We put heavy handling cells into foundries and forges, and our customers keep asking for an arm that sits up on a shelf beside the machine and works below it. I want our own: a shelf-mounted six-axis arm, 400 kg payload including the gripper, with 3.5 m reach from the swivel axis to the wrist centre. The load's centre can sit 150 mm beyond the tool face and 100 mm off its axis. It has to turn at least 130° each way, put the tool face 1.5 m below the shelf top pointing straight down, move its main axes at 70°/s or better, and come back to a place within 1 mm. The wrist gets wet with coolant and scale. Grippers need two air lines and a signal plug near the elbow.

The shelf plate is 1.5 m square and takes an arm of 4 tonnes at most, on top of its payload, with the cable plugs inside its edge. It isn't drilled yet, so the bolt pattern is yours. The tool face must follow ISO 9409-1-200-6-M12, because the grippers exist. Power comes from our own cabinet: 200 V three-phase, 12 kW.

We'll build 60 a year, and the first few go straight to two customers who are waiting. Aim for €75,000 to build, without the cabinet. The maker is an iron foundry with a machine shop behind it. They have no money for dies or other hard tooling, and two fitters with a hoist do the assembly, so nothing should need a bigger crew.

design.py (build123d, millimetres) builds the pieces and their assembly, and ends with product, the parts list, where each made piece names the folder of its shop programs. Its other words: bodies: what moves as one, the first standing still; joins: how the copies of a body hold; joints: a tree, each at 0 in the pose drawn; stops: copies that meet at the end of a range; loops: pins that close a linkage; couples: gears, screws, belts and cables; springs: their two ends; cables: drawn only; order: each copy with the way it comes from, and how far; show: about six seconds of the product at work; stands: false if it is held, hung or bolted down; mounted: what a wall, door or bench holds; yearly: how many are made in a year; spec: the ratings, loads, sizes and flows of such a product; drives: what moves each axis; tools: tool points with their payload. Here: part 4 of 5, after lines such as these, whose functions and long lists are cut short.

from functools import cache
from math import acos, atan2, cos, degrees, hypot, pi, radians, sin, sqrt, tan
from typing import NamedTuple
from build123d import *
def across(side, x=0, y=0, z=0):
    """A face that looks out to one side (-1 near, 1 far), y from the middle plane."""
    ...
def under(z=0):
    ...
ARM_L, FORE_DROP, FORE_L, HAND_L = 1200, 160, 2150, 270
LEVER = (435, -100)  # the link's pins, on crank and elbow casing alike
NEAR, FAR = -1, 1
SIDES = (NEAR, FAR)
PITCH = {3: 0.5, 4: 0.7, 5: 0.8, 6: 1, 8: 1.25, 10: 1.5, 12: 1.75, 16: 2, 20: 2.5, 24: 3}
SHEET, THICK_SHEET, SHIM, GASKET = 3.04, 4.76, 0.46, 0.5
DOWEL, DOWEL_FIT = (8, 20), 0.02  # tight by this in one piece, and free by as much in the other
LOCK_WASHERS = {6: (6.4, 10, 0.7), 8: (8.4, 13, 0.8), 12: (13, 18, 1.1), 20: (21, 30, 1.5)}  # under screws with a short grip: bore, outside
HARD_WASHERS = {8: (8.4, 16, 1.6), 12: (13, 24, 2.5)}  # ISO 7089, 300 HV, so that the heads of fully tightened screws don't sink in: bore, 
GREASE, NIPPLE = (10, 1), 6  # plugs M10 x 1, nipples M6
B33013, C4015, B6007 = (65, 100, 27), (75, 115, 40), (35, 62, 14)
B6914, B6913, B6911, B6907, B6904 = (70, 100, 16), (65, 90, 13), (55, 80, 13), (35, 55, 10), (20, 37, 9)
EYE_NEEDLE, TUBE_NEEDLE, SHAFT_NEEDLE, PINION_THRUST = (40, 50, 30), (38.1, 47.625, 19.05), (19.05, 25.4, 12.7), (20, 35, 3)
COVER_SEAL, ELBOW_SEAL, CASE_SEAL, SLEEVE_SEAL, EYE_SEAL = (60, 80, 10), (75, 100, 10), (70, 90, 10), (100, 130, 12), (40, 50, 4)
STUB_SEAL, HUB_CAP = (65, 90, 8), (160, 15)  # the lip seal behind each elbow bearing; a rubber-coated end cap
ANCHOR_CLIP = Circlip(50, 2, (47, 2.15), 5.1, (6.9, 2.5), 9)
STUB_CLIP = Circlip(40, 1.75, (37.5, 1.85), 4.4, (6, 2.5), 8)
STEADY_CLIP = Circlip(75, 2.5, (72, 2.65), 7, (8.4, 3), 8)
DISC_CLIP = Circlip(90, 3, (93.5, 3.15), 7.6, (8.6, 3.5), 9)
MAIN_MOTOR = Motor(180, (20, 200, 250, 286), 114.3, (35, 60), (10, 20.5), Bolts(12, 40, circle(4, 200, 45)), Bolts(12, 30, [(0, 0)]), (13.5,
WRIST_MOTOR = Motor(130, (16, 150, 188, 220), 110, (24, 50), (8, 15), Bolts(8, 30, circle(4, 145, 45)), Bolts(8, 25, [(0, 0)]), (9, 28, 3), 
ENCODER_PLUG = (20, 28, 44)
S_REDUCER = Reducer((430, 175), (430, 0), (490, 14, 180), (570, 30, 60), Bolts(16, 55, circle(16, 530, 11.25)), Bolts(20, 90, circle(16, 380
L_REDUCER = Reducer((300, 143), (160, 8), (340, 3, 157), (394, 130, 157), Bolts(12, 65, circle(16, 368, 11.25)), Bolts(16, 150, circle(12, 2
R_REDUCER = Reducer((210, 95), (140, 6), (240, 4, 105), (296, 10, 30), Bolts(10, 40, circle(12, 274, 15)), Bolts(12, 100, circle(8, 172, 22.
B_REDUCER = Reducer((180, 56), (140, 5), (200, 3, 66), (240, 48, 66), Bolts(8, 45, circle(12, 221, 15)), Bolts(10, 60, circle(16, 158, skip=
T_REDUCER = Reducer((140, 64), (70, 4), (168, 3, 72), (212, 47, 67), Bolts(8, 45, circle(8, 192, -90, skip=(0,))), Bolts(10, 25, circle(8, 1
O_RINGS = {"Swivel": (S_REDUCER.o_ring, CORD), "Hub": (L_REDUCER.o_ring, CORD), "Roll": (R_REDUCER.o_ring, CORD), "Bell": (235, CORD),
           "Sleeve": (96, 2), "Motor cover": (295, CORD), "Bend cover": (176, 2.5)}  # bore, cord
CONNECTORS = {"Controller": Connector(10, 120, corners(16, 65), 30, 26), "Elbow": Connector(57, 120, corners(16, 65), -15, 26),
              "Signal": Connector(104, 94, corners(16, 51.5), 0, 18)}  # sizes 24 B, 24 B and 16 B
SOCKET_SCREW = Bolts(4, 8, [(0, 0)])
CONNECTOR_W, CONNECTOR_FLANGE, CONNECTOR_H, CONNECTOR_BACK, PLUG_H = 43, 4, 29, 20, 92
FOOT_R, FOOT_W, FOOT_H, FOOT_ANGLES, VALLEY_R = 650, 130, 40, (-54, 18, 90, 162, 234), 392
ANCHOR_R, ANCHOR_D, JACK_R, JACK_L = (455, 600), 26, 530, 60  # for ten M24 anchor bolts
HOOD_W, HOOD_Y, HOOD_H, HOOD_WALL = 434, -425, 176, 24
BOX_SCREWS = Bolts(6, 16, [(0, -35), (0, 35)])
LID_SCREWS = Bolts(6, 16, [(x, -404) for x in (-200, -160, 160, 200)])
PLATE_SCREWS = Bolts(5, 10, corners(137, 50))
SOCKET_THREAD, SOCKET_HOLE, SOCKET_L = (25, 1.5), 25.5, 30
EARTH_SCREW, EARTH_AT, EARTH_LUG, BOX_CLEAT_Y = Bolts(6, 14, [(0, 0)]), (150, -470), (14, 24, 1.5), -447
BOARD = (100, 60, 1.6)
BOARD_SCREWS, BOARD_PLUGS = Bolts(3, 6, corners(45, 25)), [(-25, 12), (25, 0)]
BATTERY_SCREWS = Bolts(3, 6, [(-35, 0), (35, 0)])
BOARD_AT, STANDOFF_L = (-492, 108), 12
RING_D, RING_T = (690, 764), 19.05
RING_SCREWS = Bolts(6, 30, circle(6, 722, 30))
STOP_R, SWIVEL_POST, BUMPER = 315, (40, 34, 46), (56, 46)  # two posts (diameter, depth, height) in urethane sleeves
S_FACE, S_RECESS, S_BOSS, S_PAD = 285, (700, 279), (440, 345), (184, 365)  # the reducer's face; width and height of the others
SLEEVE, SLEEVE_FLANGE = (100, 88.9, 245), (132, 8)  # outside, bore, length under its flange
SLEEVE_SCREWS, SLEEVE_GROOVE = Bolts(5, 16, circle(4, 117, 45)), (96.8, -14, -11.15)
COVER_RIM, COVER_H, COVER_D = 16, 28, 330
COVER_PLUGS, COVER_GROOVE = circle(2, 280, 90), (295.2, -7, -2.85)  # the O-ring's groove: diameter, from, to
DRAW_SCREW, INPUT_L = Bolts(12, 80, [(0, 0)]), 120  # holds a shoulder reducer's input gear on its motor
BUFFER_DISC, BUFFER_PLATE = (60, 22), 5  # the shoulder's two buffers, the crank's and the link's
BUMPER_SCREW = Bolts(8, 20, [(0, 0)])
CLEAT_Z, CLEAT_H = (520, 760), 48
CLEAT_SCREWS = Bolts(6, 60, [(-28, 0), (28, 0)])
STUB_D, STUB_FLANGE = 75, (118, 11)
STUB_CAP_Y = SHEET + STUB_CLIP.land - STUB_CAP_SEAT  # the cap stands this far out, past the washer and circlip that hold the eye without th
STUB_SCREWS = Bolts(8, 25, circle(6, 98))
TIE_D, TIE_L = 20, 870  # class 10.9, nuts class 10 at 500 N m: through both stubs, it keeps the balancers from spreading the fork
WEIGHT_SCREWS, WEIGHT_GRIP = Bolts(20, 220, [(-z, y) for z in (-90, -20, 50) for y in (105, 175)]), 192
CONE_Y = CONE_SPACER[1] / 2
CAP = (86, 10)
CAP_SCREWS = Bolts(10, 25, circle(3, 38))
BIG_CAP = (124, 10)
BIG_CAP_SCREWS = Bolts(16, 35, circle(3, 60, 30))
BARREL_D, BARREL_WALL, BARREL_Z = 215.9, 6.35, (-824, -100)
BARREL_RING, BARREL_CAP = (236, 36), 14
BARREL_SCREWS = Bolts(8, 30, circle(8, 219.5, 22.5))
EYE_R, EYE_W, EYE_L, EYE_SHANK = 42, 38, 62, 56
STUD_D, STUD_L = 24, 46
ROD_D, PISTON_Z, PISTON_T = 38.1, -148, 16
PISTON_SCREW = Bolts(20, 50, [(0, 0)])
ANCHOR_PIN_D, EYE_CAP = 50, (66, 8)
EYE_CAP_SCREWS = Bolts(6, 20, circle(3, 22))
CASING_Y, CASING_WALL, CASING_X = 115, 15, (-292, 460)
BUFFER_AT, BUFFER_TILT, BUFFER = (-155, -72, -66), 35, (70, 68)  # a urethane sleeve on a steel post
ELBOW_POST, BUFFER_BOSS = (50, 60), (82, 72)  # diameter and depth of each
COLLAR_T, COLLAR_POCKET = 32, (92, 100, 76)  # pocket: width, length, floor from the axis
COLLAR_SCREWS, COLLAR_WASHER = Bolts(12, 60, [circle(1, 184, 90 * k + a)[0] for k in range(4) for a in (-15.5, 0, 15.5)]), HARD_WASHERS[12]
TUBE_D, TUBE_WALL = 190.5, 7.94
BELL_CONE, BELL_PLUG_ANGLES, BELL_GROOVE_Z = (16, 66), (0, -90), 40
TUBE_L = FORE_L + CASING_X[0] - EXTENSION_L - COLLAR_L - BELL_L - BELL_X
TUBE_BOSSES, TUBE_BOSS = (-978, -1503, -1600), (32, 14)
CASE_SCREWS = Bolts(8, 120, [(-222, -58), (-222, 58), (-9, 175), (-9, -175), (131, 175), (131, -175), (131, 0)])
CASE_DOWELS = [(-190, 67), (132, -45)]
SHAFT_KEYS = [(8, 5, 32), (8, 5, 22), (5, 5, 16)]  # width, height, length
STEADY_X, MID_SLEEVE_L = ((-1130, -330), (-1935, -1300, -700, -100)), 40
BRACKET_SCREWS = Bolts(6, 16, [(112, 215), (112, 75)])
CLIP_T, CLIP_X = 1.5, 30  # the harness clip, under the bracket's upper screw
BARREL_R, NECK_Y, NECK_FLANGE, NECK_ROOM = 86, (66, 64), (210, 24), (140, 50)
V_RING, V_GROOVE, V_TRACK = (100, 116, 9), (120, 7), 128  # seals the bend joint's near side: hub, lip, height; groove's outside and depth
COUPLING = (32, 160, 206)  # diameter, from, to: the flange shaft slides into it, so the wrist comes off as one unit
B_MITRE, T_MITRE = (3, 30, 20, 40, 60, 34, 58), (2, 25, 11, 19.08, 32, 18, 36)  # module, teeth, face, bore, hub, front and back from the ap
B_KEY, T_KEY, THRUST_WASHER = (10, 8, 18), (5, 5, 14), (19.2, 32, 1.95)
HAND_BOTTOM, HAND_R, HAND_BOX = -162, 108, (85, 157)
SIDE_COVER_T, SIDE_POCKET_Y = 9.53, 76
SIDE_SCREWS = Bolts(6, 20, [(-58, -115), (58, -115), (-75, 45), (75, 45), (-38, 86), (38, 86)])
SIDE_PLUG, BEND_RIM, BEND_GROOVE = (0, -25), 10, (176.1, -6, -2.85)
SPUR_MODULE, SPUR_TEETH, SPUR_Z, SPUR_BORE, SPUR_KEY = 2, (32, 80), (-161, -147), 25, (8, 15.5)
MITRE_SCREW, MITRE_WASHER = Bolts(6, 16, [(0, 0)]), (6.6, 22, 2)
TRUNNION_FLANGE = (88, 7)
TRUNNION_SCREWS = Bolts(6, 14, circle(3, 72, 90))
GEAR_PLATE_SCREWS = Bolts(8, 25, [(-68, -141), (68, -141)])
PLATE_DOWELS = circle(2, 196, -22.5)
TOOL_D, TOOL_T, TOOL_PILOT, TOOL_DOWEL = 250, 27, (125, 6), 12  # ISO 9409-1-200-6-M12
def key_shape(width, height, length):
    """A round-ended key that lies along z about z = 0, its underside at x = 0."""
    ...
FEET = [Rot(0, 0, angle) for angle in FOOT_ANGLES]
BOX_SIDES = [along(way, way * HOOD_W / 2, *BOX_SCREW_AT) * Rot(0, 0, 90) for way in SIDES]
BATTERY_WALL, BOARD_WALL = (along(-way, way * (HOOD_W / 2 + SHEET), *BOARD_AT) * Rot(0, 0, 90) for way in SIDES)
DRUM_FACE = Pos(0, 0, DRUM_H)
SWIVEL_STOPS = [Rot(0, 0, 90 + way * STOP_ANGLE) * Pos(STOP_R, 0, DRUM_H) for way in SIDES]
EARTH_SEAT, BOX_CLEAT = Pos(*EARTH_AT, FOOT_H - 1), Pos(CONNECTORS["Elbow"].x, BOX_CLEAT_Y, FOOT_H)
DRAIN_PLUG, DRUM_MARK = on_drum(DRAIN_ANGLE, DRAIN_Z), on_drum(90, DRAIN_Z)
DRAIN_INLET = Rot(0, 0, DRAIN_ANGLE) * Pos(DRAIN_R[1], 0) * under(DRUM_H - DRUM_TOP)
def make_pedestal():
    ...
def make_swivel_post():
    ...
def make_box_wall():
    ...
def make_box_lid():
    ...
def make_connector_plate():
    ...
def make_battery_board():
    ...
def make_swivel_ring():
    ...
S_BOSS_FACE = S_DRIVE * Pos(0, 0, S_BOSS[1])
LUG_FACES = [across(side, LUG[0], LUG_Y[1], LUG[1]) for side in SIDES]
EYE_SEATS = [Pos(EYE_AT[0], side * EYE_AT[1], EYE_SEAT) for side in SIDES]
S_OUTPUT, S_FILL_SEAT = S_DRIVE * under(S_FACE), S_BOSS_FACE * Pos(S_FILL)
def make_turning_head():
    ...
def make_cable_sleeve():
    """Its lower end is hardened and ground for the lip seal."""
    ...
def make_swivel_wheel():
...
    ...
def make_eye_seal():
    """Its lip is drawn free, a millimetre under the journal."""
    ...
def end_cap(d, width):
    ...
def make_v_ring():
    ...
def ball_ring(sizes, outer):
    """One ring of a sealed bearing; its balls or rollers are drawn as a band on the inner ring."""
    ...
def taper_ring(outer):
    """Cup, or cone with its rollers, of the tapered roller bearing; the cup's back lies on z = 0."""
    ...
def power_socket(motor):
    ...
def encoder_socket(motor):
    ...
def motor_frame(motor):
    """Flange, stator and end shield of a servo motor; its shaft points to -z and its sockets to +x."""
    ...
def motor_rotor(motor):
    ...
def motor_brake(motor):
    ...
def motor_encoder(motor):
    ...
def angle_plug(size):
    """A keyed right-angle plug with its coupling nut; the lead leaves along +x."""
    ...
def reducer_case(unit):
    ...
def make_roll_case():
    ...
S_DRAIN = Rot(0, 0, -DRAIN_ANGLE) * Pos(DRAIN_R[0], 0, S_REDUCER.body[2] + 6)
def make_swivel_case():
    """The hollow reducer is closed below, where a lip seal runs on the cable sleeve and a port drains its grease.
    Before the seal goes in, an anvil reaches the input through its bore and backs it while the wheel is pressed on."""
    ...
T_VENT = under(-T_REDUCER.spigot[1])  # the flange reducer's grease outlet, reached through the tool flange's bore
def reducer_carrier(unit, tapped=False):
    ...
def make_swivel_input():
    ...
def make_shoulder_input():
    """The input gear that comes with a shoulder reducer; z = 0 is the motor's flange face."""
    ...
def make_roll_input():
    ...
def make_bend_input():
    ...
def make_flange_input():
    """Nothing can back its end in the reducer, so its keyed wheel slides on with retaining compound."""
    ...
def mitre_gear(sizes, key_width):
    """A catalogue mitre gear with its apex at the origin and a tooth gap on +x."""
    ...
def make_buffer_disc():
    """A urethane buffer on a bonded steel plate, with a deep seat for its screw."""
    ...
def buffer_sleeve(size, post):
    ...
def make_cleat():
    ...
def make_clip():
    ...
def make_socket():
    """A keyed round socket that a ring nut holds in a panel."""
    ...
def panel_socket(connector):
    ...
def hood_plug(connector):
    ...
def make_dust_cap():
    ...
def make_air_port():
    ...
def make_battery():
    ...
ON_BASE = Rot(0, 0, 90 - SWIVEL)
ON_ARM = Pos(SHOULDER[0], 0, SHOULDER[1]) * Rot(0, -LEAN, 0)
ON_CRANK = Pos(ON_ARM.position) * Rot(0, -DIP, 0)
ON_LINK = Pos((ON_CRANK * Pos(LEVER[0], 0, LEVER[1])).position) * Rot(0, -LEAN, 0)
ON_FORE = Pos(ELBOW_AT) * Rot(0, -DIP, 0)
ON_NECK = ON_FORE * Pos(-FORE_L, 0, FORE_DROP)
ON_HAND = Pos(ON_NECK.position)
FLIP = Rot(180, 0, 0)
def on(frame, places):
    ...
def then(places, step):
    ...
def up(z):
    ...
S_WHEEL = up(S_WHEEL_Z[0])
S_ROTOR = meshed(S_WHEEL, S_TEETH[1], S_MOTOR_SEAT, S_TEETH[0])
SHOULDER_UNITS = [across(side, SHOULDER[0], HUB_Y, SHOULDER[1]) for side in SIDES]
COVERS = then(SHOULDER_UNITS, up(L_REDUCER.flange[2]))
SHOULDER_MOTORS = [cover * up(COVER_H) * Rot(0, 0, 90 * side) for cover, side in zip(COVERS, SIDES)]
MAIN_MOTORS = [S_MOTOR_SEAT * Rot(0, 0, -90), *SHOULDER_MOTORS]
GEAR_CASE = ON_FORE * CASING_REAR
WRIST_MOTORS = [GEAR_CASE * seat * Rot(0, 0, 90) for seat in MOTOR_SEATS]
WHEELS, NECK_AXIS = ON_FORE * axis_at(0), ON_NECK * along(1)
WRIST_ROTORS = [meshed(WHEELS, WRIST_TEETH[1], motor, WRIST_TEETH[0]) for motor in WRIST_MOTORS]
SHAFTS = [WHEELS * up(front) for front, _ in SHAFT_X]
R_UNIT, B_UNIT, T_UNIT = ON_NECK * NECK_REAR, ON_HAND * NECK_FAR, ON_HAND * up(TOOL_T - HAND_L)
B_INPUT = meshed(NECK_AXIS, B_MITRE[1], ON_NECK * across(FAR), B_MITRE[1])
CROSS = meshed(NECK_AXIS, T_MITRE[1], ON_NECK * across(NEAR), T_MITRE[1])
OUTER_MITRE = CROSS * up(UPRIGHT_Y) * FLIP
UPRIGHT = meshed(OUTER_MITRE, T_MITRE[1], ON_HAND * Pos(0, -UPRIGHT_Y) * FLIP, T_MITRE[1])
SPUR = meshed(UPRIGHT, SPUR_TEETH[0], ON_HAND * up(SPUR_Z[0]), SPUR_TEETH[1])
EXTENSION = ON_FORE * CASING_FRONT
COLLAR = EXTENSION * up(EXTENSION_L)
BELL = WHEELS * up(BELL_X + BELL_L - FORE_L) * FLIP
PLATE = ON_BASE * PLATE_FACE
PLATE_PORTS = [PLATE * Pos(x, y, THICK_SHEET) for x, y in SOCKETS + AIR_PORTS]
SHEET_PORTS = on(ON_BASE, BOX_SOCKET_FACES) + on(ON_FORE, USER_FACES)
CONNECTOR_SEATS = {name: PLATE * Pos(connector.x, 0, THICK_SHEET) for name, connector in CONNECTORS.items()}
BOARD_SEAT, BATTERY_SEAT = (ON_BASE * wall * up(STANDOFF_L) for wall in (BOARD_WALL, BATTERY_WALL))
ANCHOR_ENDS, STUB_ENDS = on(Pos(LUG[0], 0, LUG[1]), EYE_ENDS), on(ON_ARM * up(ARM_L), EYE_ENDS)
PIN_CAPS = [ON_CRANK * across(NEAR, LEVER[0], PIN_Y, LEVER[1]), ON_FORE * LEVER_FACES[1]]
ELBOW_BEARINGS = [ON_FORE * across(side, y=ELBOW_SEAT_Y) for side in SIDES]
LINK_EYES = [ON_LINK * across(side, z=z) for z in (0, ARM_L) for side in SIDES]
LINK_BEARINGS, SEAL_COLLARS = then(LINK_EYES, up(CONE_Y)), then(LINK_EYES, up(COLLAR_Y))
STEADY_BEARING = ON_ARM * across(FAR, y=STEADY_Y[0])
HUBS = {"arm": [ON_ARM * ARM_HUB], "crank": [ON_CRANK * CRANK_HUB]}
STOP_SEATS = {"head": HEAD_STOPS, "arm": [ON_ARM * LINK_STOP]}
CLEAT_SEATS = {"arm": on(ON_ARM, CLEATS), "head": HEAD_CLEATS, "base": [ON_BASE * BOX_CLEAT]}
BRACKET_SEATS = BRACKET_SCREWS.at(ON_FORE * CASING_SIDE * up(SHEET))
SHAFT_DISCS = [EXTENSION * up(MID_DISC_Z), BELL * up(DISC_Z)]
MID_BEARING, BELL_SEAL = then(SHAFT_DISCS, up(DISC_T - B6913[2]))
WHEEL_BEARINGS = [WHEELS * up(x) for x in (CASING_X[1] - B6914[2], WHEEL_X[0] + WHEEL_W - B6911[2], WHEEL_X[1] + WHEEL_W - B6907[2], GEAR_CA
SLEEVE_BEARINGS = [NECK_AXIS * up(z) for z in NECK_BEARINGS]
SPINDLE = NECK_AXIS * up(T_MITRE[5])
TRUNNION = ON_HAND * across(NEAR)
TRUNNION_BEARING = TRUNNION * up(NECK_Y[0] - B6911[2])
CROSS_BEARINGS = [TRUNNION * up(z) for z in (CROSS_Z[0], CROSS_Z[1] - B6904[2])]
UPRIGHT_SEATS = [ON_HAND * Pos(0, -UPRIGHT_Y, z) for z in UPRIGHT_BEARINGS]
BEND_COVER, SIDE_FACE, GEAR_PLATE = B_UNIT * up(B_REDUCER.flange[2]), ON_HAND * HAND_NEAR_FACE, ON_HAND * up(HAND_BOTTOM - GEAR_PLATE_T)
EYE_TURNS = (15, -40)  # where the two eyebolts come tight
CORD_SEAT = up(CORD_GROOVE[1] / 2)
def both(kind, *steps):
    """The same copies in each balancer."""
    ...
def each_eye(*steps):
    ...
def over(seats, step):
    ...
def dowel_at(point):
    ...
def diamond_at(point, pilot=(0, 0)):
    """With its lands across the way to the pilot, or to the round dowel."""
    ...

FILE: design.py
def each_rotor(step):
    return {f"{axis} rotor": [rotor * step] for axis, rotor in zip(("roll", "bend", "flange"), WRIST_ROTORS)}


def end_of(motor):
    return up(-motor.shaft[1] - 2) * FLIP


# piece: {body: places}
PLACES = {
    "Pedestal": {"base": [ON_BASE]},
    "Jack screw": {"base": [ON_BASE * foot * Pos(JACK_R, 0, JACK_L + 1) for foot in FEET]},
    "Jack nut": {"base": [ON_BASE * foot * Pos(JACK_R, 0, FOOT_H) for foot in FEET]},
    "Box wall": {"base": [ON_BASE]},
    "Box lid": {"base": [ON_BASE * up(HOOD_H)]},
    "Connector plate": {"base": [PLATE]},
    **{f"{name} {part}": {"base": [seat * up(z)]} for name, seat in CONNECTOR_SEATS.items() for part, z in (("socket", 0), ("plug", CONNECTOR_H))},
    "Earth lug": {"base": [ON_BASE * EARTH_SEAT]},
    "User socket": {"base": PLATE_PORTS[:2] + SHEET_PORTS[:2], "fore": SHEET_PORTS[2:3]},
    "Dust cap": {"base": [PLATE_PORTS[0] * up(SOCKET_L - 12)]},
    "Air port": {"base": PLATE_PORTS[2:], "fore": SHEET_PORTS[3:]},
    "Ring nut": {"base": then(PLATE_PORTS, under(-THICK_SHEET)) + then(SHEET_PORTS[:2], under(-SHEET)), "fore": then(SHEET_PORTS[2:], under(-SHEET))},
    "Standoff": {"base": BOARD_SCREWS.at(ON_BASE * BOARD_WALL) + BATTERY_SCREWS.at(ON_BASE * BATTERY_WALL)},
    "Battery board": {"base": [BOARD_SEAT]},
    "Battery pack": {"base": [BATTERY_SEAT]},
    "Swivel ring": {"base": [ON_BASE * DRUM_FACE]},
    "Swivel bumper": {"base": on(ON_BASE, SWIVEL_STOPS)},
    "Swivel post": {"base": on(ON_BASE, SWIVEL_STOPS)},
    "Stop buffer": STOP_SEATS,
    "Drain elbow": {"base": [ON_BASE * under(S_FACE) * S_DRAIN, ON_BASE * DRAIN_INLET * Rot(0, 0, -90)]},
    "Diamond pin": {"head": [S_OUTPUT * diamond_at(S_REDUCER.dowel) * under(DOWEL[1])], **over(HUBS, diamond_at(L_REDUCER.dowel)),
                    "neck": [R_UNIT * diamond_at(R_REDUCER.dowel), ON_NECK * NECK_FAR * diamond_at(B_REDUCER.dowel)], "flange": [T_UNIT * diamond_at(T_REDUCER.dowel)],
                    "fore": [GEAR_CASE * diamond_at(*CASE_DOWELS) * under(DOWEL[1])], "hand": [ON_HAND * up(HAND_BOTTOM) * diamond_at(*PLATE_DOWELS)]},
    "Dowel": {"fore": [GEAR_CASE * dowel_at(CASE_DOWELS[1])], "hand": [ON_HAND * up(HAND_BOTTOM) * dowel_at(PLATE_DOWELS[1])]},
    "Swivel O-ring": {"head": [S_OUTPUT * CORD_SEAT]},
    "Sleeve O-ring": {"head": [S_BOSS_FACE * up(sum(SLEEVE_GROOVE[1:]) / 2)]},
    "Hub O-ring": over(HUBS, CORD_SEAT),
    "Roll O-ring": {"neck": [R_UNIT * CORD_SEAT]},
    "Bell O-ring": {"fore": [R_UNIT * up(BELL_GROOVE_Z)]},
    "Swivel reducer case": {"base": [ON_BASE * under(S_FACE)]},
    "Swivel reducer carrier": {"head": [S_OUTPUT]},
    "Swivel reducer input": {"swivel wheel": [under(S_FACE)]},
    "Sleeve seal": {"base": [up(S_FACE - S_REDUCER.body[2])]},
    "Swivel wheel": {"swivel wheel": [S_WHEEL]},
    "Swivel pinion": {"swivel rotor": [S_ROTOR]},
    "Swivel washer": {"swivel rotor": [S_ROTOR * end_of(MAIN_MOTOR)]},
    "Turning head": {"head": [Location()]},
    "Cable sleeve": {"head": [S_BOSS_FACE]},
    "Eyebolt": {"head": [seat * Rot(0, 0, turn) for seat, turn in zip(EYE_SEATS, EYE_TURNS)]},
    "Anchor pin": {"head": LUG_FACES},
    "Anchor circlip": {"head": then(LUG_FACES, under(ANCHOR_GROOVE[2]))},
    "Main motor frame": {"head": MAIN_MOTORS},
    "Main motor brake": {"head": MAIN_MOTORS},
    "Main motor encoder": {"head": MAIN_MOTORS},
    "Main motor rotor": {"swivel rotor": [S_ROTOR], "shoulder rotor": SHOULDER_MOTORS[:1], "elbow rotor": SHOULDER_MOTORS[1:]},
    "Main power plug": {"head": [motor * power_socket(MAIN_MOTOR) * Rot(0, 0, turn) for motor, turn in zip(MAIN_MOTORS, (-90, 0, 0))]},
    "Encoder plug": {"head": [motor * encoder_socket(MAIN_MOTOR) * Rot(0, 0, turn) for motor, turn in zip(MAIN_MOTORS, (-90, -50, 50))],
                     "fore": then(WRIST_MOTORS, encoder_socket(WRIST_MOTOR) * Rot(0, 0, 90))},
    "Shoulder reducer case": {"head": SHOULDER_UNITS},
    "Shoulder reducer carrier": HUBS,
    "Shoulder reducer input": {"shoulder rotor": SHOULDER_MOTORS[:1], "elbow rotor": SHOULDER_MOTORS[1:]},
    "Motor cover": {"head": COVERS},
    "Cover washer": {"head": L_REDUCER.case_screws.at(*then(COVERS, up(COVER_RIM)))},
    "Motor cover seal": {"head": then(COVERS, under(COVER_SEAL[2]))},  # its lip faces the reducer's grease
    "Motor cover O-ring": {"head": then(COVERS, up(-5))},
    "Grease plug": {"head": [cover * Pos(x, y, COVER_H) for cover in COVERS for x, y in COVER_PLUGS] + [S_FILL_SEAT],
                    "fore": on(GEAR_CASE, CASE_PLUGS) + on(BELL, BELL_PLUGS),
                    "hand": [SIDE_FACE * Pos(*SIDE_PLUG, GASKET + SIDE_COVER_T), BEND_COVER * up(18), GEAR_PLATE * PLATE_PLUG_SEAT],
                    "neck": [ON_NECK * NECK_PLUG_SEAT], "base": [ON_BASE * DRAIN_PLUG], "flange": [T_UNIT * T_VENT]},
    "Grease nipple": {"link": on(ON_LINK, LINK_NIPPLES), "fore": on(ON_FORE, ELBOW_NIPPLES)} | each_eye(EYE_NIPPLE),
    "Lower arm": {"arm": [ON_ARM]},
    "Hub cap": {"arm": [ON_ARM * ARM_HUB * under(-10)]},
    "Harness cleat": CLEAT_SEATS,
    "Stub shim": {"arm": on(ON_ARM, STUB_FACES)},
    "Elbow stub": {"arm": [ON_ARM * across(side, z=ARM_L) for side in SIDES]},
    "Eye cap": {"head": ANCHOR_ENDS},
    "Stub washer": {"arm": STUB_ENDS},
    "Stub circlip": {"arm": then(STUB_ENDS, up(SHEET))},
    "Stub cap": {"arm": then(STUB_ENDS, up(STUB_CAP_Y))},
    "Tie rod": {"arm": [ON_ARM * across(NEAR, y=TIE_L / 2, z=ARM_L)]},
    "Tie nut": {"arm": then(STUB_ENDS, up(STUB_CAP_Y + EYE_CAP[1]))},
    "Elbow seal": {"fore": [ON_FORE * across(side, y=CASING_Y - ELBOW_SEAL[2] - 2) for side in SIDES]},
    "Stub seal": {"fore": [ON_FORE * across(side, y=STUB_SEAL_Y) for side in SIDES]},
    "Link seal": {"link": then(SEAL_COLLARS, up(0.5))},
    "Seal collar": {"crank": SEAL_COLLARS[:2], "fore": SEAL_COLLARS[2:]},
    "Cone spacer": {"crank": [LINK_EYES[1] * up(-CONE_Y)], "fore": [LINK_EYES[3] * up(-CONE_Y)]},
    "Taper cone": {"arm": ELBOW_BEARINGS, "crank": LINK_BEARINGS[:2], "fore": LINK_BEARINGS[2:]},
    "Taper cup": {"fore": ELBOW_BEARINGS, "link": LINK_BEARINGS},
    "C4015 inner ring": {"crank": [STEADY_BEARING]},
    "C4015 outer ring": {"arm": [STEADY_BEARING]},
    "Crank": {"crank": [ON_CRANK]},
    "Steady pin": {"crank": [ON_CRANK * across(FAR)]},
    "Steady circlip": {"crank": [ON_CRANK * across(FAR) * under(STEADY_GROOVE[2])]},
    "Crank pin": {"crank": [ON_CRANK * across(FAR, LEVER[0], 0, LEVER[1])]},
    "Counterweight": {"crank": [ON_CRANK]},
    "Link rod": {"link": [ON_LINK]},
    "Lever pin": {"fore": [ON_FORE * across(FAR, LEVER[0], 0, LEVER[1])]},
    "Pin cap": {"crank": PIN_CAPS[:1], "fore": PIN_CAPS[1:]},
    "Lever cap": {"fore": [ON_FORE * LEVER_FACES[0]]},
    "Barrel tube": both("barrel", up(BARREL_Z[0])),
    "Barrel head": both("barrel", up(BARREL_Z[1])),
    "Barrel ring": both("barrel", up(RING_Z)),
    "Barrel cap": both("barrel", up(RING_Z)),
    "Rod bush": both("barrel", up(RING_Z)),
    "Outer spring": both("barrel", up(SPRING_Z[0])),
    "Middle spring": both("barrel", up(SPRING_Z[0])),
    "Inner spring": both("barrel", up(SPRING_Z[0])),
    "Balancer rod": both("rod", up(ROD_Z[0])),
    "Piston": both("rod", up(ROD_Z[1])),
    "Guide ring": both("rod", up(ROD_Z[1] + 4)),
    "Rod eye": each_eye(Location()),
    "Eye bearing": each_eye(up(-EYE_NEEDLE[2] / 2)),
    "Eye seal": each_eye(up(EYE_NEEDLE[2] / 2), under(-EYE_NEEDLE[2] / 2)),
    "Eye stud": both("barrel", up(STUD_L / 2 - EYE_L - 1)) | both("rod", under(ROD_Z[0] - STUD_L / 2 + 1)),
    "Elbow casing": {"fore": [ON_FORE]},
    "Elbow buffer": {"fore": [ON_FORE * BUFFER_SEAT]},
    "Elbow post": {"fore": [ON_FORE * BUFFER_SEAT]},
    "Socket bracket": {"fore": [ON_FORE]},
    "Harness clip": {"fore": BRACKET_SEATS[:1]},
    "Gear case": {"fore": [GEAR_CASE]},
    "Case gasket": {"fore": [GEAR_CASE]},
    "Tie bar": {"fore": [GEAR_CASE * up(CASE_H)]},
    "Case seal": {"fore": [WHEEL_BEARINGS[0] * up(-CASE_SEAL[2] - 4), BELL_SEAL]},
    "Wrist motor frame": {"fore": WRIST_MOTORS},
    "Wrist motor brake": {"fore": WRIST_MOTORS},
    "Wrist motor encoder": {"fore": WRIST_MOTORS},
    "Wrist motor rotor": each_rotor(Location()),
    "Wrist power plug": {"fore": then(WRIST_MOTORS, power_socket(WRIST_MOTOR) * Rot(0, 0, 90))},
    "Pinion washer": each_rotor(end_of(WRIST_MOTOR)),
    "Roll pinion": {"roll rotor": WRIST_ROTORS[:1]},
    "Bend pinion": {"bend rotor": WRIST_ROTORS[1:2]},
    "Flange pinion": {"flange rotor": WRIST_ROTORS[2:]},
    "Roll wheel": {"roll shaft": [WHEELS]},
    "Bend wheel": {"bend shaft": [WHEELS]},
    "Flange wheel": {"flange shaft": [WHEELS]},
    "Roll shaft": {"roll shaft": SHAFTS[:1]},
    "Bend shaft": {"bend shaft": SHAFTS[1:2]},
    "Flange shaft": {"flange shaft": SHAFTS[2:]},
    "Roll key": {"roll shaft": on(SHAFTS[0], key_places(0))},
    "Bend key": {"bend shaft": on(SHAFTS[1], key_places(1))},
    "Flange key": {"flange shaft": on(SHAFTS[2], key_places(2))},
    "Bend steady": {"roll shaft": [WHEELS * up(x) for x in STEADY_X[0]]},
    "Flange steady": {"bend shaft": [WHEELS * up(x) for x in STEADY_X[1]]},
    "Shaft disc": {"fore": SHAFT_DISCS},
    "Shaft sleeve": {"roll shaft": [MID_BEARING * up((B6913[2] - MID_SLEEVE_L) / 2)]},
    "6913 inner ring": {"roll shaft": [MID_BEARING]},
    "6913 outer ring": {"fore": [MID_BEARING]},
    "Disc circlip": {"fore": [SHAFT_DISCS[0] * up(DISC_GROOVE[1])]},
    "6914 inner ring": {"roll shaft": WHEEL_BEARINGS[:1]},
    "6914 outer ring": {"fore": WHEEL_BEARINGS[:1]},
    "6911 inner ring": {"bend shaft": WHEEL_BEARINGS[1:2], "bend sleeve": SLEEVE_BEARINGS, "hand": [TRUNNION_BEARING]},
    "6911 outer ring": {"roll shaft": WHEEL_BEARINGS[1:2], "neck": [*SLEEVE_BEARINGS, TRUNNION_BEARING]},
    "6907 inner ring": {"flange shaft": WHEEL_BEARINGS[2:], "upright shaft": UPRIGHT_SEATS[:1]},
    "6907 outer ring": {"bend shaft": WHEEL_BEARINGS[2:3], "fore": WHEEL_BEARINGS[3:], "hand": UPRIGHT_SEATS[:1]},
    "6007 inner ring": {"upright shaft": UPRIGHT_SEATS[1:]},
    "6007 outer ring": {"hand": UPRIGHT_SEATS[1:]},
    "Pinion bearing": {"hand": [GEAR_PLATE * THRUST_SEAT[0] * up(-THRUST_SEAT[1][1])]},
    "6904 inner ring": {"cross shaft": CROSS_BEARINGS},
    "6904 outer ring": {"hand": CROSS_BEARINGS},
    "Forearm extension": {"fore": [EXTENSION]},
    "Tube collar": {"fore": [COLLAR]},
    "Collar washer": {"fore": COLLAR_SCREWS.at(*then([EXTENSION, COLLAR], up(COLLAR_T)))},
    "Forearm tube": {"fore": [BELL * up(-TUBE_L)]},
    "Tube boss": {"fore": [ON_FORE * Pos(x, 0, FORE_DROP + TUBE_D / 2) for x in TUBE_BOSSES]},
    "Bell": {"fore": [BELL]},
    "Roll reducer case": {"fore": [R_UNIT]},
    "Roll reducer carrier": {"neck": [R_UNIT]},
    "Roll reducer input": {"roll shaft": [R_UNIT]},
    "Wrist neck": {"neck": [ON_NECK]},
    "Neck seal": {"neck": [ON_NECK * NECK_NEAR * up(-V_GROOVE[1])]},
    "Neck spacer": {"neck": [SLEEVE_BEARINGS[1] * up(B6911[2])]},
    "Bend sleeve": {"bend sleeve": [NECK_AXIS]},
    "Sleeve key": {"bend sleeve": [NECK_AXIS * B_KEY_AT]},
    "Shaft bearing": {"bend sleeve": [NECK_AXIS * up(SLEEVE_X[0] + 1)]},
    "Mitre spindle": {"mitre spindle": [SPINDLE]},
    "Spindle coupling": {"mitre spindle": [NECK_AXIS]},
    "Thrust washer": {"mitre spindle": [NECK_AXIS * up(z) for z in (T_MITRE[6], COUPLING[1] - THRUST_WASHER[2])]},
    "Bend mitre gear": {"bend sleeve": [NECK_AXIS], "bend input": [B_INPUT]},
    "Bend reducer case": {"hand": [B_UNIT]},
    "Bend reducer carrier": {"neck": [ON_NECK * NECK_FAR]},
    "Bend reducer input": {"bend input": [B_INPUT * up(NECK_Y[1])]},
    "Bend housing": {"hand": [ON_HAND]},
    "Bend cover": {"hand": [BEND_COVER]},
    "Bend washer": {"hand": B_REDUCER.case_screws.at(BEND_COVER * up(BEND_RIM))},
    "Bend cover O-ring": {"hand": [BEND_COVER * up(-4.4)]},
    "Side gasket": {"hand": [SIDE_FACE]},
    "Side cover": {"hand": [SIDE_FACE * up(GASKET)]},
    "Trunnion": {"hand": [TRUNNION]},
    "Cross shaft": {"cross shaft": [CROSS]},
    "Upright shaft": {"upright shaft": [UPRIGHT]},
    "Flange mitre gear": {"mitre spindle": [NECK_AXIS], "cross shaft": [CROSS], "outer mitre": [OUTER_MITRE], "upright shaft": [UPRIGHT]},
    "Mitre key": {"cross shaft": on(CROSS, CROSS_KEYS), "upright shaft": [UPRIGHT * UPRIGHT_KEY], "mitre spindle": on(SPINDLE, SPINDLE_KEYS)},
    "Mitre washer": {"cross shaft": [CROSS * up(CROSS_END)]},
    "Spur wheel": {"flange input": [SPUR]},
    "Gear plate": {"hand": [GEAR_PLATE]},
    "Flange reducer case": {"hand": [T_UNIT]},
    "Flange reducer carrier": {"flange": [T_UNIT]},
    "Flange reducer input": {"flange input": [SPUR * up(TOOL_T - HAND_L - SPUR_Z[0])]},
    "Tool flange": {"flange": [ON_HAND * up(-HAND_L)]},
}

# screw: pattern, {body: the faces that the heads bear on}
SCREWS = {
    "Box screw": (BOX_SCREWS, {"base": then(on(ON_BASE, BOX_SIDES), up(SHEET))}),
    "Lid screw": (LID_SCREWS, {"base": [ON_BASE * up(HOOD_H + SHEET)]}),
    "Plate screw": (PLATE_SCREWS, {"base": [PLATE * up(THICK_SHEET)]}),
    "Socket screw": (SOCKET_SCREW, {"base": [seat * Pos(*p, CONNECTOR_FLANGE) for name, seat in CONNECTOR_SEATS.items() for p in CONNECTORS[name].holes]}),
    "Earth screw": (EARTH_SCREW, {"base": [ON_BASE * EARTH_SEAT * up(EARTH_LUG[2])]}),
    "Board screw": (BOARD_SCREWS, {"base": [BOARD_SEAT * up(BOARD[2])]}),
    "Battery screw": (BATTERY_SCREWS, {"base": [BATTERY_SEAT * up(BOARD[2])]}),
    "Ring screw": (RING_SCREWS, {"base": [ON_BASE * DRUM_FACE * up(RING_T)]}),
    "Bumper screw": (BUMPER_SCREW, over(STOP_SEATS, up(BUFFER_PLATE))),
    "Swivel case screw": (S_REDUCER.case_screws, {"base": [ON_BASE * up(S_FACE - S_REDUCER.flange[1])]}),
    "Swivel output screw": (S_REDUCER.output_screws, {"head": [S_BOSS_FACE]}),
    "Sleeve screw": (SLEEVE_SCREWS, {"head": [S_BOSS_FACE * up(SLEEVE_FLANGE[1])]}),
    "Swivel pinion screw": (MAIN_MOTOR.end_screw, {"swivel rotor": [S_ROTOR * end_of(MAIN_MOTOR) * up(MAIN_MOTOR.washer[2])]}),
    "Main motor screw": (MAIN_MOTOR.screws, {"head": then(MAIN_MOTORS, up(MAIN_MOTOR.lengths[0]))}),
    "Draw screw": (DRAW_SCREW, {f"{axis} rotor": [motor * under(-INPUT_L)] for axis, motor in zip(("shoulder", "elbow"), SHOULDER_MOTORS)}),
    "Cover screw": (L_REDUCER.case_screws, {"head": then(COVERS, up(COVER_RIM + HARD_WASHERS[12][2]))}),
    "Hub screw": (L_REDUCER.output_screws, over(HUBS, up(L_REDUCER.grip))),
    "Cleat screw": (CLEAT_SCREWS, over(CLEAT_SEATS, up(CLEAT_H))),
    "Stub screw": (STUB_SCREWS, {"arm": then(on(ON_ARM, STUB_FACES), up(SHIM + STUB_FLANGE[1]))}),
    "Eye cap screw": (EYE_CAP_SCREWS, {"head": then(ANCHOR_ENDS, up(EYE_CAP[1]))}),
    "Pin cap screw": (CAP_SCREWS, {"crank": [PIN_CAPS[0] * up(CAP[1])], "fore": [PIN_CAPS[1] * up(CAP[1])]}),
    "Lever cap screw": (BIG_CAP_SCREWS, {"fore": [ON_FORE * LEVER_FACES[0] * up(BIG_CAP[1])]}),
    "Weight screw": (WEIGHT_SCREWS, {"crank": [ON_CRANK * WEIGHT_FACE * up(WEIGHT_GRIP)]}),
    "Barrel screw": (BARREL_SCREWS, both("barrel", under(RING_Z - BARREL_CAP))),
    "Piston screw": (PISTON_SCREW, both("rod", up(PISTON_Z))),
    "Bracket screw": (BRACKET_SCREWS._replace(points=[(0, 0)]), {"fore": [BRACKET_SEATS[0] * up(CLIP_T), BRACKET_SEATS[1]]}),
    "Tie bar screw": (CASE_SCREWS._replace(points=CASE_SCREWS.points[:2]), {"fore": [GEAR_CASE * up(CASE_H + SHEET)]}),
    "Gear case screw": (CASE_SCREWS._replace(points=CASE_SCREWS.points[2:]), {"fore": [GEAR_CASE * up(CASE_H)]}),
    "Wrist motor screw": (WRIST_MOTOR.screws, {"fore": then(WRIST_MOTORS, up(WRIST_MOTOR.lengths[0]))}),
    "Pinion screw": (WRIST_MOTOR.end_screw, each_rotor(end_of(WRIST_MOTOR) * up(WRIST_MOTOR.washer[2]))),
    "Collar screw": (COLLAR_SCREWS, {"fore": then([EXTENSION, COLLAR], up(COLLAR_T + COLLAR_WASHER[2]))}),
    "Roll case screw": (R_REDUCER.case_screws, {"fore": [R_UNIT * under(R_REDUCER.flange[1])]}),
    "Roll output screw": (R_REDUCER.output_screws, {"neck": [R_UNIT * up(R_REDUCER.grip)]}),
    "Bend case screw": (B_REDUCER.case_screws, {"hand": [BEND_COVER * up(BEND_RIM + HARD_WASHERS[8][2])]}),
    "Bend output screw": (B_REDUCER.output_screws, {"neck": [ON_NECK * NECK_FAR * up(B_REDUCER.grip)]}),
    "Trunnion screw": (TRUNNION_SCREWS, {"hand": [ON_HAND * POCKET_FLOOR * up(TRUNNION_FLANGE[1])]}),
    "Side cover screw": (SIDE_SCREWS, {"hand": [SIDE_FACE * up(GASKET + SIDE_COVER_T)]}),
    "Mitre screw": (MITRE_SCREW, {"cross shaft": [CROSS * up(CROSS_END + MITRE_WASHER[2])]}),
    "Gear plate screw": (GEAR_PLATE_SCREWS, {"hand": [GEAR_PLATE * Rot(0, 180, 0)]}),
    "Flange case screw": (T_REDUCER.case_screws, {"hand": [T_UNIT * up(T_REDUCER.flange[1]) * Rot(0, 180, 0)]}),
    "Tool flange screw": (T_REDUCER.output_screws, {"flange": [T_UNIT * under(-T_REDUCER.grip)]}),
}
PLACES |= {name: {body: bolts.at(*faces) for body, faces in bodies.items()} for name, (bolts, bodies) in SCREWS.items()}
# these clamp less than their own diameter, so each stands on a lock washer
LOCKED = ("Box screw", "Lid screw", "Earth screw", "Bumper screw", "Swivel pinion screw", "Bracket screw", "Pinion screw", "Mitre screw", "Piston screw")

for name in LOCKED:
    size = SCREWS[name][0].size
    for body, seats in PLACES[name].items():
        PLACES.setdefault(f"Lock washer M{size}", {}).setdefault(body, []).extend(seats)
        PLACES[name][body] = then(seats, up(LOCK_WASHERS[size][2]))
COPIES = {f"{name}-{k}": copy for name, bodies in PLACES.items()
          for k, copy in enumerate([(body, place) for body, places in bodies.items() for place in places], 1)}


def placed(name, piece=None):
    piece = screw(SCREWS[name][0]) if piece is None else piece
    return [place * piece for places in PLACES[name].values() for place in places]


if __name__ == "__main__":
    assembly = Compound(children=[
        *placed("Pedestal", make_pedestal()),  # Pedestal
        *placed("Jack screw", make_jack_screw()),  # Jack screw
        *placed("Jack nut", make_lock_nut()),  # Jack nut
        *placed("Box wall", make_box_wall()),  # Box wall
        *placed("Box lid", make_box_lid()),  # Box lid
        *placed("Connector plate", make_connector_plate()),  # Connector plate
        *placed("Controller socket", panel_socket(CONNECTORS["Controller"])),  # Controller socket
        *placed("Controller plug", hood_plug(CONNECTORS["Controller"])),  # Controller plug
        *placed("Elbow socket", panel_socket(CONNECTORS["Elbow"])),  # Elbow socket
        *placed("Elbow plug", hood_plug(CONNECTORS["Elbow"])),  # Elbow plug
        *placed("Signal socket", panel_socket(CONNECTORS["Signal"])),  # Signal socket
        *placed("Signal plug", hood_plug(CONNECTORS["Signal"])),  # Signal plug
        *placed("Earth lug", make_earth_lug()),  # Earth lug
        *placed("User socket", make_socket()),  # User socket
        *placed("Dust cap", make_dust_cap()),  # Dust cap
        *placed("Air port", make_air_port()),  # Air port
        *placed("Ring nut", ring(SOCKET_THREAD[0], 32, 6)),  # Ring nut
        *placed("Standoff", ring(3, 4.2, STANDOFF_L)),  # Standoff
        *placed("Battery board", make_battery_board()),  # Battery board
        *placed("Battery pack", make_battery()),  # Battery pack
        *placed("Swivel ring", make_swivel_ring()),  # Swivel ring
        *placed("Swivel post", make_swivel_post()),  # Swivel post
        *placed("Swivel bumper", buffer_sleeve(BUMPER, SWIVEL_POST)),  # Swivel bumper
        *placed("Stop buffer", make_buffer_disc()),  # Stop buffer
        *placed("Drain elbow", make_drain_elbow()),  # Drain elbow
        *placed("Dowel", make_dowel()),  # Dowel
        *placed("Diamond pin", make_diamond_pin()),  # Diamond pin
        *placed("Swivel O-ring", o_ring(*O_RINGS["Swivel"])),  # Swivel O-ring
        *placed("Sleeve O-ring", o_ring(*O_RINGS["Sleeve"])),  # Sleeve O-ring
        *placed("Hub O-ring", o_ring(*O_RINGS["Hub"])),  # Hub O-ring
        *placed("Roll O-ring", o_ring(*O_RINGS["Roll"])),  # Roll O-ring
        *placed("Bell O-ring", o_ring(*O_RINGS["Bell"])),  # Bell O-ring
        *placed("Swivel reducer case", make_swivel_case()),  # Swivel reducer case
        *placed("Swivel reducer carrier", reducer_carrier(S_REDUCER, tapped=True)),  # Swivel reducer carrier
        *placed("Swivel reducer input", make_swivel_input()),  # Swivel reducer input
        *placed("Sleeve seal", lip_seal(*SLEEVE_SEAL)),  # Sleeve seal
        *placed("Swivel wheel", make_swivel_wheel()),  # Swivel wheel
        *placed("Swivel pinion", make_swivel_pinion()),  # Swivel pinion
        *placed("Swivel washer", ring(*MAIN_MOTOR.washer)),  # Swivel washer
        *placed("Turning head", make_turning_head()),  # Turning head
        *placed("Cable sleeve", make_cable_sleeve()),  # Cable sleeve
        *placed("Eyebolt", make_eyebolt()),  # Eyebolt
        *placed("Anchor pin", make_anchor_pin()),  # Anchor pin
        *placed("Anchor circlip", circlip(ANCHOR_CLIP)),  # Anchor circlip
        *placed("Main motor frame", motor_frame(MAIN_MOTOR)),  # Main motor frame
        *placed("Main motor brake", motor_brake(MAIN_MOTOR)),  # Main motor brake
        *placed("Main motor encoder", motor_encoder(MAIN_MOTOR)),  # Main motor encoder
        *placed("Main motor rotor", motor_rotor(MAIN_MOTOR)),  # Main motor rotor
        *placed("Main power plug", angle_plug(MAIN_MOTOR.plug)),  # Main power plug
        *placed("Encoder plug", angle_plug(ENCODER_PLUG)),  # Encoder plug
        *placed("Shoulder reducer case", reducer_case(L_REDUCER)),  # Shoulder reducer case
        *placed("Shoulder reducer carrier", reducer_carrier(L_REDUCER)),  # Shoulder reducer carrier
        *placed("Shoulder reducer input", make_shoulder_input()),  # Shoulder reducer input
        *placed("Motor cover", make_motor_cover()),  # Motor cover
        *placed("Motor cover seal", lip_seal(*COVER_SEAL)),  # Motor cover seal
        *placed("Motor cover O-ring", o_ring(*O_RINGS["Motor cover"])),  # Motor cover O-ring
        *placed("Grease plug", make_grease_plug()),  # Grease plug
        *placed("Grease nipple", make_nipple()),  # Grease nipple
        *placed("Lower arm", make_lower_arm()),  # Lower arm
        *placed("Hub cap", end_cap(*HUB_CAP)),  # Hub cap
        *placed("Harness cleat", make_cleat()),  # Harness cleat
        *placed("Elbow stub", make_elbow_stub()),  # Elbow stub
        *placed("Stub shim", make_stub_shim()),  # Stub shim
        *placed("Eye cap", make_eye_cap()),  # Eye cap
        *placed("Stub washer", make_stub_washer()),  # Stub washer
        *placed("Stub circlip", circlip(STUB_CLIP)),  # Stub circlip
        *placed("Stub cap", make_stub_cap()),  # Stub cap
        *placed("Tie rod", make_tie_rod()),  # Tie rod
        *placed("Tie nut", make_lock_nut()),  # Tie nut
        *placed("Elbow seal", lip_seal(*ELBOW_SEAL)),  # Elbow seal
        *placed("Stub seal", lip_seal(*STUB_SEAL)),  # Stub seal
        *placed("Link seal", lip_seal(*ELBOW_SEAL)),  # Link seal
        *placed("Seal collar", make_seal_collar()),  # Seal collar
        *placed("Cone spacer", make_cone_spacer()),  # Cone spacer
        *placed("Taper cone", taper_ring(outer=False)),  # Taper cone
        *placed("Taper cup", taper_ring(outer=True)),  # Taper cup
        *placed("C4015 inner ring", ball_ring(C4015, outer=False)),  # C4015 inner ring
        *placed("C4015 outer ring", ball_ring(C4015, outer=True)),  # C4015 outer ring
        *placed("Crank", make_crank()),  # Crank
        *placed("Steady pin", make_steady_pin()),  # Steady pin
        *placed("Steady circlip", circlip(STEADY_CLIP)),  # Steady circlip
        *placed("Crank pin", make_crank_pin()),  # Crank pin
        *placed("Counterweight", make_counterweight()),  # Counterweight
        *placed("Link rod", make_link_rod()),  # Link rod
        *placed("Lever pin", make_lever_pin()),  # Lever pin
        *placed("Pin cap", make_pin_cap()),  # Pin cap
        *placed("Lever cap", make_lever_cap()),  # Lever cap
        *placed("Barrel tube", make_barrel_tube()),  # Barrel tube
        *placed("Barrel head", make_barrel_head()),  # Barrel head
        *placed("Barrel ring", make_barrel_ring()),  # Barrel ring
        *placed("Barrel cap", make_barrel_cap()),  # Barrel cap
        *placed("Rod bush", make_rod_bush()),  # Rod bush
        *placed("Outer spring", make_outer_spring()),  # Outer spring
        *placed("Middle spring", make_middle_spring()),  # Middle spring
        *placed("Inner spring", make_inner_spring()),  # Inner spring
        *placed("Balancer rod", make_balancer_rod()),  # Balancer rod
        *placed("Piston", make_piston()),  # Piston
        *placed("Guide ring", make_guide_ring()),  # Guide ring
        *placed("Rod eye", make_rod_eye()),  # Rod eye
        *placed("Eye bearing", ring(*EYE_NEEDLE)),  # Eye bearing
        *placed("Eye seal", make_eye_seal()),  # Eye seal
        *placed("Eye stud", make_stud()),  # Eye stud
        *placed("Elbow casing", make_elbow_casing()),  # Elbow casing
        *placed("Elbow post", make_elbow_post()),  # Elbow post
        *placed("Elbow buffer", buffer_sleeve(BUFFER, ELBOW_POST)),  # Elbow buffer
        *placed("Socket bracket", make_socket_bracket()),  # Socket bracket
        *placed("Harness clip", make_clip()),  # Harness clip
        *placed("Gear case", make_gear_case()),  # Gear case
        *placed("Case gasket", make_case_gasket()),  # Case gasket
        *placed("Tie bar", make_tie_bar()),  # Tie bar
        *placed("Case seal", lip_seal(*CASE_SEAL)),  # Case seal
        *placed("Wrist motor frame", motor_frame(WRIST_MOTOR)),  # Wrist motor frame
        *placed("Wrist motor brake", motor_brake(WRIST_MOTOR)),  # Wrist motor brake
        *placed("Wrist motor encoder", motor_encoder(WRIST_MOTOR)),  # Wrist motor encoder
        *placed("Wrist motor rotor", motor_rotor(WRIST_MOTOR)),  # Wrist motor rotor
        *placed("Wrist power plug", angle_plug(WRIST_MOTOR.plug)),  # Wrist power plug
        *placed("Pinion washer", ring(*WRIST_MOTOR.washer)),  # Pinion washer
        *placed("Roll pinion", make_roll_pinion()),  # Roll pinion
        *placed("Bend pinion", make_bend_pinion()),  # Bend pinion
        *placed("Flange pinion", make_flange_pinion()),  # Flange pinion
        *placed("Roll wheel", make_roll_wheel()),  # Roll wheel
        *placed("Bend wheel", make_bend_wheel()),  # Bend wheel
        *placed("Flange wheel", make_flange_wheel()),  # Flange wheel
        *placed("Roll shaft", make_roll_shaft()),  # Roll shaft
        *placed("Bend shaft", make_bend_shaft()),  # Bend shaft
        *placed("Flange shaft", make_flange_shaft()),  # Flange shaft
        *placed("Roll key", key_shape(*SHAFT_KEYS[0])),  # Roll key
        *placed("Bend key", key_shape(*SHAFT_KEYS[1])),  # Bend key
        *placed("Flange key", key_shape(*SHAFT_KEYS[2])),  # Flange key
        *placed("Bend steady", bonded_needle(*TUBE_NEEDLE)),  # Bend steady
        *placed("Flange steady", bonded_needle(*SHAFT_NEEDLE)),  # Flange steady
        *placed("Shaft disc", make_shaft_disc()),  # Shaft disc
        *placed("Shaft sleeve", make_shaft_sleeve()),  # Shaft sleeve
        *placed("6913 inner ring", ball_ring(B6913, outer=False)),  # 6913 inner ring
        *placed("6913 outer ring", ball_ring(B6913, outer=True)),  # 6913 outer ring
        *placed("Disc circlip", circlip(DISC_CLIP)),  # Disc circlip
        *placed("6914 inner ring", ball_ring(B6914, outer=False)),  # 6914 inner ring
        *placed("6914 outer ring", ball_ring(B6914, outer=True)),  # 6914 outer ring
        *placed("6911 inner ring", ball_ring(B6911, outer=False)),  # 6911 inner ring
        *placed("6911 outer ring", ball_ring(B6911, outer=True)),  # 6911 outer ring
        *placed("6907 inner ring", ball_ring(B6907, outer=False)),  # 6907 inner ring
        *placed("6907 outer ring", ball_ring(B6907, outer=True)),  # 6907 outer ring
        *placed("6007 inner ring", ball_ring(B6007, outer=False)),  # 6007 inner ring
        *placed("6007 outer ring", ball_ring(B6007, outer=True)),  # 6007 outer ring
        *placed("Pinion bearing", ring(*PINION_THRUST)),  # Pinion bearing
        *placed("6904 inner ring", ball_ring(B6904, outer=False)),  # 6904 inner ring
        *placed("6904 outer ring", ball_ring(B6904, outer=True)),  # 6904 outer ring
        *placed("Forearm extension", make_forearm_extension()),  # Forearm extension
        *placed("Tube collar", make_tube_collar()),  # Tube collar
        *placed("Collar washer", ring(*COLLAR_WASHER)),  # Collar washer
        *placed("Cover washer", ring(*HARD_WASHERS[12])),  # Cover washer
        *placed("Bend washer", ring(*HARD_WASHERS[8])),  # Bend washer
        *placed("Forearm tube", make_forearm_tube()),  # Forearm tube
        *placed("Tube boss", make_tube_boss()),  # Tube boss
        *placed("Bell", make_bell()),  # Bell
        *placed("Roll reducer case", make_roll_case()),  # Roll reducer case
        *placed("Roll reducer carrier", reducer_carrier(R_REDUCER)),  # Roll reducer carrier
        *placed("Roll reducer input", make_roll_input()),  # Roll reducer input
        *placed("Wrist neck", make_wrist_neck()),  # Wrist neck
        *placed("Neck seal", make_v_ring()),  # Neck seal
        *placed("Neck spacer", make_neck_spacer()),  # Neck spacer
        *placed("Bend sleeve", make_bend_sleeve()),  # Bend sleeve
        *placed("Sleeve key", key_shape(*B_KEY)),  # Sleeve key
        *placed("Shaft bearing", ring(SHAFT_NEEDLE[0] + 0.03, *SHAFT_NEEDLE[1:])),  # Shaft bearing
        *placed("Mitre spindle", make_mitre_spindle()),  # Mitre spindle
        *placed("Spindle coupling", make_spindle_coupling()),  # Spindle coupling
        *placed("Thrust washer", ring(*THRUST_WASHER)),  # Thrust washer
        *placed("Bend mitre gear", mitre_gear(B_MITRE, B_KEY[0])),  # Bend mitre gear
        *placed("Bend reducer case", reducer_case(B_REDUCER)),  # Bend reducer case
        *placed("Bend reducer carrier", reducer_carrier(B_REDUCER)),  # Bend reducer carrier
        *placed("Bend reducer input", make_bend_input()),  # Bend reducer input
        *placed("Bend housing", make_bend_housing()),  # Bend housing
        *placed("Bend cover", make_bend_cover()),  # Bend cover
        *placed("Bend cover O-ring", o_ring(*O_RINGS["Bend cover"])),  # Bend cover O-ring
        *placed("Side cover", make_side_cover()),  # Side cover
        *placed("Side gasket", make_side_gasket()),  # Side gasket
        *placed("Trunnion", make_trunnion()),  # Trunnion
        *placed("Cross shaft", make_cross_shaft()),  # Cross shaft
        *placed("Upright shaft", make_upright_shaft()),  # Upright shaft
        *placed("Flange mitre gear", mitre_gear(T_MITRE, T_KEY[0])),  # Flange mitre gear
        *placed("Mitre key", key_shape(*T_KEY)),  # Mitre key
        *placed("Mitre washer", ring(*MITRE_WASHER)),  # Mitre washer
        *placed("Spur wheel", make_spur_wheel()),  # Spur wheel
        *placed("Gear plate", make_gear_plate()),  # Gear plate
        *placed("Flange reducer case", reducer_case(T_REDUCER)),  # Flange reducer case
        *placed("Flange reducer carrier", reducer_carrier(T_REDUCER, tapped=True)),  # Flange reducer carrier
        *placed("Flange reducer input", make_flange_input()),  # Flange reducer input
        *placed("Tool flange", make_tool_flange()),  # Tool flange
        *placed("Lock washer M6", ring(*LOCK_WASHERS[6])),  # Lock washer M6
        *placed("Lock washer M8", ring(*LOCK_WASHERS[8])),  # Lock washer M8
        *placed("Lock washer M12", ring(*LOCK_WASHERS[12])),  # Lock washer M12
        *placed("Lock washer M20", ring(*LOCK_WASHERS[20])),  # Lock washer M20
        *placed("Box screw"),  # Box screw
        *placed("Lid screw"),  # Lid screw
        *placed("Plate screw"),  # Plate screw
        *placed("Socket screw"),  # Socket screw
        *placed("Earth screw"),  # Earth screw
        *placed("Board screw"),  # Board screw
        *placed("Battery screw"),  # Battery screw
        *placed("Ring screw"),  # Ring screw
        *placed("Bumper screw"),  # Bumper screw
        *placed("Swivel case screw"),  # Swivel case screw
        *placed("Swivel output screw"),  # Swivel output screw
        *placed("Sleeve screw"),  # Sleeve screw
        *placed("Swivel pinion screw"),  # Swivel pinion screw
        *placed("Main motor screw"),  # Main motor screw
        *placed("Draw screw"),  # Draw screw
        *placed("Cover screw"),  # Cover screw
        *placed("Hub screw"),  # Hub screw
        *placed("Cleat screw"),  # Cleat screw
        *placed("Stub screw"),  # Stub screw
        *placed("Eye cap screw"),  # Eye cap screw
        *placed("Pin cap screw"),  # Pin cap screw
        *placed("Lever cap screw"),  # Lever cap screw
        *placed("Weight screw"),  # Weight screw
        *placed("Barrel screw"),  # Barrel screw
        *placed("Piston screw"),  # Piston screw
        *placed("Bracket screw"),  # Bracket screw
        *placed("Tie bar screw"),  # Tie bar screw
        *placed("Gear case screw"),  # Gear case screw
        *placed("Wrist motor screw"),  # Wrist motor screw
        *placed("Pinion screw"),  # Pinion screw
        *placed("Collar screw"),  # Collar screw
        *placed("Roll case screw"),  # Roll case screw
        *placed("Roll output screw"),  # Roll output screw
        *placed("Bend case screw"),  # Bend case screw
        *placed("Bend output screw"),  # Bend output screw
        *placed("Trunnion screw"),  # Trunnion screw
        *placed("Side cover screw"),  # Side cover screw
        *placed("Mitre screw"),  # Mitre screw
        *placed("Gear plate screw"),  # Gear plate screw
        *placed("Flange case screw"),  # Flange case screw
        *placed("Tool flange screw"),  # Tool flange screw
    ])


# ---- The product
GREY, DARK_GREY = "#c0c1c7 paint", "#6d6d78 paint"
MADE = {
    ("cast iron", DARK_GREY): ["Pedestal"],
    ("cast iron", GREY): ["Counterweight"],
    ("ductile iron", GREY): ["Turning head", "Lower arm", "Crank", "Link rod", "Elbow casing", "Wrist neck", "Bend housing"],
    ("aluminium A356", GREY): ["Gear case"],
    ("aluminium 6061-T6", GREY): ["Forearm extension", "Motor cover", "Bend cover", "Gear plate"],
    ("aluminium 6061-T6", "aluminium"): ["Neck spacer", "Shaft disc"],
    ("mild steel S235", "#a3a3ad paint"): ["Box lid"],
    ("mild steel S235", "#85794e paint"): ["Connector plate"],
    ("mild steel S235", "#a02238 paint"): ["Swivel ring"],
    ("mild steel S235", "black paint"): ["Box wall", "Socket bracket"],
    ("steel DC01", "steel"): ["Stub shim"],
    ("mild steel S235", "steel"): ["Stub washer"],
    ("card", "#6b7a5c plastic"): ["Case gasket", "Side gasket"],
    ("mild steel S235", GREY): ["Tie bar", "Side cover"],
    ("structural steel S355", GREY): ["Barrel tube", "Barrel head", "Barrel ring", "Barrel cap", "Tube collar", "Forearm tube", "Tube boss", "Bell"],
    ("steel C45", GREY): ["Eye cap", "Stub cap", "Pin cap", "Lever cap", "Rod eye"],
    ("steel C45", "steel"): ["Balancer rod", "Piston", "Bend sleeve", "Trunnion", "Cross shaft", "Cable sleeve", "Cone spacer", "Seal collar", "Shaft sleeve",
                             "Spindle coupling"],
    ("steel C45", "bronze"): ["Tool flange"],
    ("alloy steel 42CrMo4", "steel"): ["Anchor pin", "Elbow stub", "Steady pin", "Crank pin", "Lever pin", "Roll shaft", "Swivel post", "Elbow post"],
    ("hardened shaft steel", "steel"): ["Bend shaft", "Flange shaft", "Mitre spindle"],
    ("case-hardening steel 16MnCr5", "steel"): ["Swivel wheel", "Swivel pinion", "Roll pinion", "Bend pinion", "Flange pinion", "Roll wheel", "Bend wheel",
                                                "Flange wheel", "Upright shaft", "Spur wheel"],
    ("phosphor bronze", "bronze"): ["Rod bush", "Guide ring"],
    ("spring steel", "blackened steel"): ["Outer spring", "Middle spring", "Inner spring"],
    ("FR4", "green plastic"): ["Battery board"],
}


def thread(male, d, pitch, face, depth):
    """A thread that runs down from a face."""
    return {"male": male, "d": d, "pitch": pitch, "from": list(face.position), "to": list((face * up(-depth)).position)}


def bought(name, finish="steel", material="steel", grams=None, threads=()):
    return {"bought": name, "finish": finish, "material": material} | ({"grams": grams} if grams else {}) | ({"threads": list(threads)} if threads else {})


def motor_parts(kind, motor, name, grams):
    size, black = motor.end_screw.size, "#19181c paint"
    threads = {"frame": [thread(True, motor.plug[0], 1.5, power_socket(motor) * up(12), 12)], "rotor": [thread(False, size, PITCH[size], under(-motor.shaft[1]), 28)],
               "brake": [], "encoder": [thread(True, ENCODER_PLUG[0], 1, encoder_socket(motor) * up(12), 12)]}
    return {f"{kind} motor {part}": bought(name, "steel" if part == "rotor" else black, grams=g, threads=threads[part]) for part, g in zip(threads, grams)}


def reducer_parts(kind, unit, name, grams, tapped=False, ports=(), vents=()):
    screws = unit.output_screws
    holes = [thread(False, screws.size, PITCH[screws.size], face, screws.length - unit.grip + 4) for face in screws.at(under())] * tapped
    holes += [thread(False, *GREASE, vent, 10) for vent in vents]
    return {f"{kind} reducer case": bought(name, GREY, grams=grams[0], threads=[thread(False, *GREASE, port, 10) for port in ports]),
            f"{kind} reducer carrier": bought(name, grams=grams[1], threads=holes), f"{kind} reducer input": bought(name, grams=grams[2])}


def sizes(numbers):
    return " x ".join(f"{n:g}" for n in numbers)


PANEL_THREAD = thread(True, *SOCKET_THREAD, Location(), 14)
SCREW_FINISH = {"Lever cap screw": "blackened steel", "Box screw": "blackened steel"} | dict.fromkeys(
    ("Cover screw", "Stub screw", "Eye cap screw", "Pin cap screw", "Barrel screw", "Collar screw", "Roll case screw", "Bend case screw", "Side cover screw", "Flange case screw"), GREY)
CONNECTOR_SETS = {"Controller": "24 B, 6 + PE contacts 100 A 690 V and 4 contacts 16 A", "Elbow": "24 B, 3 + PE contacts 100 A 690 V, 9 contacts 40 A and 8 contacts 10 A",
                  "Signal": "16 B, 72 contacts 10 A"}
BOUGHT = {
    **{name: {"bought": f"ISO4762 M{bolts.size}x{bolts.length}", "finish": SCREW_FINISH.get(name, "zinc steel")} for name, (bolts, _) in SCREWS.items()},
    **motor_parts("Main", MAIN_MOTOR, "AC servo motor 200 V 7.5 kW 48 N m with 24 V brake and absolute encoder", (27000, 9000, 7500, 1500)),
